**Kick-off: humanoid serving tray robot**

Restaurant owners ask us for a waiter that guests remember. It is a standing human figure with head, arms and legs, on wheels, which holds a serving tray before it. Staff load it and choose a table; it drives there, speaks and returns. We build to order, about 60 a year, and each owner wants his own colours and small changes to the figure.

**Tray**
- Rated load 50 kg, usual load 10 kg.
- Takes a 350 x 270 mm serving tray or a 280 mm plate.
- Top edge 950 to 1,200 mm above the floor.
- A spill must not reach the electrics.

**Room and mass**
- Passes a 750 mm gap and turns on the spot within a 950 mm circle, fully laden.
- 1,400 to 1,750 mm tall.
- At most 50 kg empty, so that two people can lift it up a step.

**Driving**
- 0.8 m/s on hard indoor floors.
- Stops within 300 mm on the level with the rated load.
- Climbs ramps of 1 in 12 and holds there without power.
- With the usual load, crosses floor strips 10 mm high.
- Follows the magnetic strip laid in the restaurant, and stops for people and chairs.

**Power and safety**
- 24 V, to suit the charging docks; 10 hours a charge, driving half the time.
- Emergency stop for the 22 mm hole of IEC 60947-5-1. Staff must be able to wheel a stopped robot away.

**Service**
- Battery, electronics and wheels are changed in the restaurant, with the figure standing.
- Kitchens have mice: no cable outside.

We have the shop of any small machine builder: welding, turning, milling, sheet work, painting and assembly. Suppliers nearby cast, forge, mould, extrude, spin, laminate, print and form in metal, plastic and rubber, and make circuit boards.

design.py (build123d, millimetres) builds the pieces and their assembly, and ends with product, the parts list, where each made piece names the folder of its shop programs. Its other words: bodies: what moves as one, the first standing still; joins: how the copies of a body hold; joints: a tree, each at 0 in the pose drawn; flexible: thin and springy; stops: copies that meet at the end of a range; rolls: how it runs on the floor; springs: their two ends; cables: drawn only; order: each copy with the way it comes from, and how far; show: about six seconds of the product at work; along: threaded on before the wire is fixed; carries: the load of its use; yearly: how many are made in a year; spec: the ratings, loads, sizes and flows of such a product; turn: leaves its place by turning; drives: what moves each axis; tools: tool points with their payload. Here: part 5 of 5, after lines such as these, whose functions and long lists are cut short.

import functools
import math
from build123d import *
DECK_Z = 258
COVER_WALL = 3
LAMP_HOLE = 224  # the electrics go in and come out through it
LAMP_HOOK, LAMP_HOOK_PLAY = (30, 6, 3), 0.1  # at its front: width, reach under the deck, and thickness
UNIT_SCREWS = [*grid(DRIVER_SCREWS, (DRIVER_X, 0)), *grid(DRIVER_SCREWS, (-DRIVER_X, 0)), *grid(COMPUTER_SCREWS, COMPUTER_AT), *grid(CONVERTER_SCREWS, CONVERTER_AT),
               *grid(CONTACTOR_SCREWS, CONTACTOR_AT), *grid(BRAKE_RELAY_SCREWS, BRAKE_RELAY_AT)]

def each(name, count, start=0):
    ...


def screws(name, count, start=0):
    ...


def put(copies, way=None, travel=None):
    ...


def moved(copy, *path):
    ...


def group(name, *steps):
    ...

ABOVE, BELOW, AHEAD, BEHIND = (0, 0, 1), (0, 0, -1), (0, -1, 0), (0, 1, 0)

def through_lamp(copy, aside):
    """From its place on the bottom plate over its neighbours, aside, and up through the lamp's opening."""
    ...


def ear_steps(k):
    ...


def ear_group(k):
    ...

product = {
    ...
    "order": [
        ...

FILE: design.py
        group("face", put("Head bracket-1"), put("Cable sleeve-1", BEHIND, 15), put("Face panel-1", AHEAD, 20), put(each("Face screw", 4), BEHIND, 20)),
        put("@face", ABOVE, 20), put(screws("Neck", 4), ABOVE, 30),
        ear_group(0), ear_group(1),
        group("helmet", put("Helmet front-1"), put(each("Helmet insert", 4), BEHIND, 20), put(each("Bracket insert", 4), BEHIND, 20), put("Visor rim-1", AHEAD, 90), put("Visor-1", AHEAD, 70),
              put("Camera-1", AHEAD, 50), put("Camera nut-1", BEHIND, 30), *ear_steps(0), *ear_steps(1)),
        put("@helmet", AHEAD, 160), put(each("Bracket screw", 4), BEHIND, 30),
        put("Helmet back-1", BEHIND, 110), put(each("Helmet screw", 4), BEHIND, 100),
        group("chest back", put("Chest back-1"), put("Touch screen-1", BEHIND, 50), put(each("Screen screw", 4), AHEAD, 110)),
        put("@chest back", BEHIND, 160), put(each("Chest screw", 4), BEHIND, 110),  # once every lead is plugged into the screen
        # The electrics go in, and come out for service, with the robot standing
        through_lamp("Motor driver-1", (-30, 0)), through_lamp("Motor driver-2", (30, 0)), through_lamp("Brake relay-1", (0, -20)), through_lamp("Bus fuse holder-1", (0, -20)),
        put(["Navigation computer-1", "Converter-1", "Contactor-1"], ABOVE, 240), put(screws("Unit", len(UNIT_SCREWS)), ABOVE, 240),
        group("sled", put("Board sled-1"), put(each("Board standoff", 4), BELOW, 20), put("Control board-1", ABOVE, 20), put(each("Control board screw", 4), ABOVE, 20)),
        through_lamp("@sled", (0, 110)), put(screws("Sled", 2), ABOVE, 240),
        group("battery", put("Battery-1"), put("Fuse holder-1", ABOVE, 30)),
        group("hatch", put("Battery hatch-1"), put(each("Battery pad", 2), BELOW, 20)),
        put("@battery", ABOVE, 240), put("@hatch", ABOVE, 70), put(screws("Hatch", 2), ABOVE, 60),
        group("lamp", put("Lamp ring-1"), put(each("Lamp insert", 4), BELOW, 15), put("Lamp board-1", BELOW, 15), put(each("Lamp board screw", 4), BELOW, 15),
              put("Lamp tape-1", ABOVE, 10), put("Lamp dome-1", ABOVE, 20)),
        {**moved("@lamp", (0, LAMP_HOOK[1] + 1, 0.3), (0, 0, 30)), "turn": {"at": [0, 2 - LAMP_HOLE / 2, DECK_Z - COVER_WALL], "axis": [1, 0, 0], "angle": 2.5}},
        put(each("Lamp screw with nylon patch", 2), ABOVE, 30),
    ],
    "show": [{"light": True, "seconds": 0.5}, {"move": {"roll": 800}, "seconds": 2.5}, {"light": True, "seconds": 1}, {"move": {"roll": 0}, "seconds": 2.5}],
    "spec": {"grams": 40000, "volts": 24, "run_hours": 10},
}
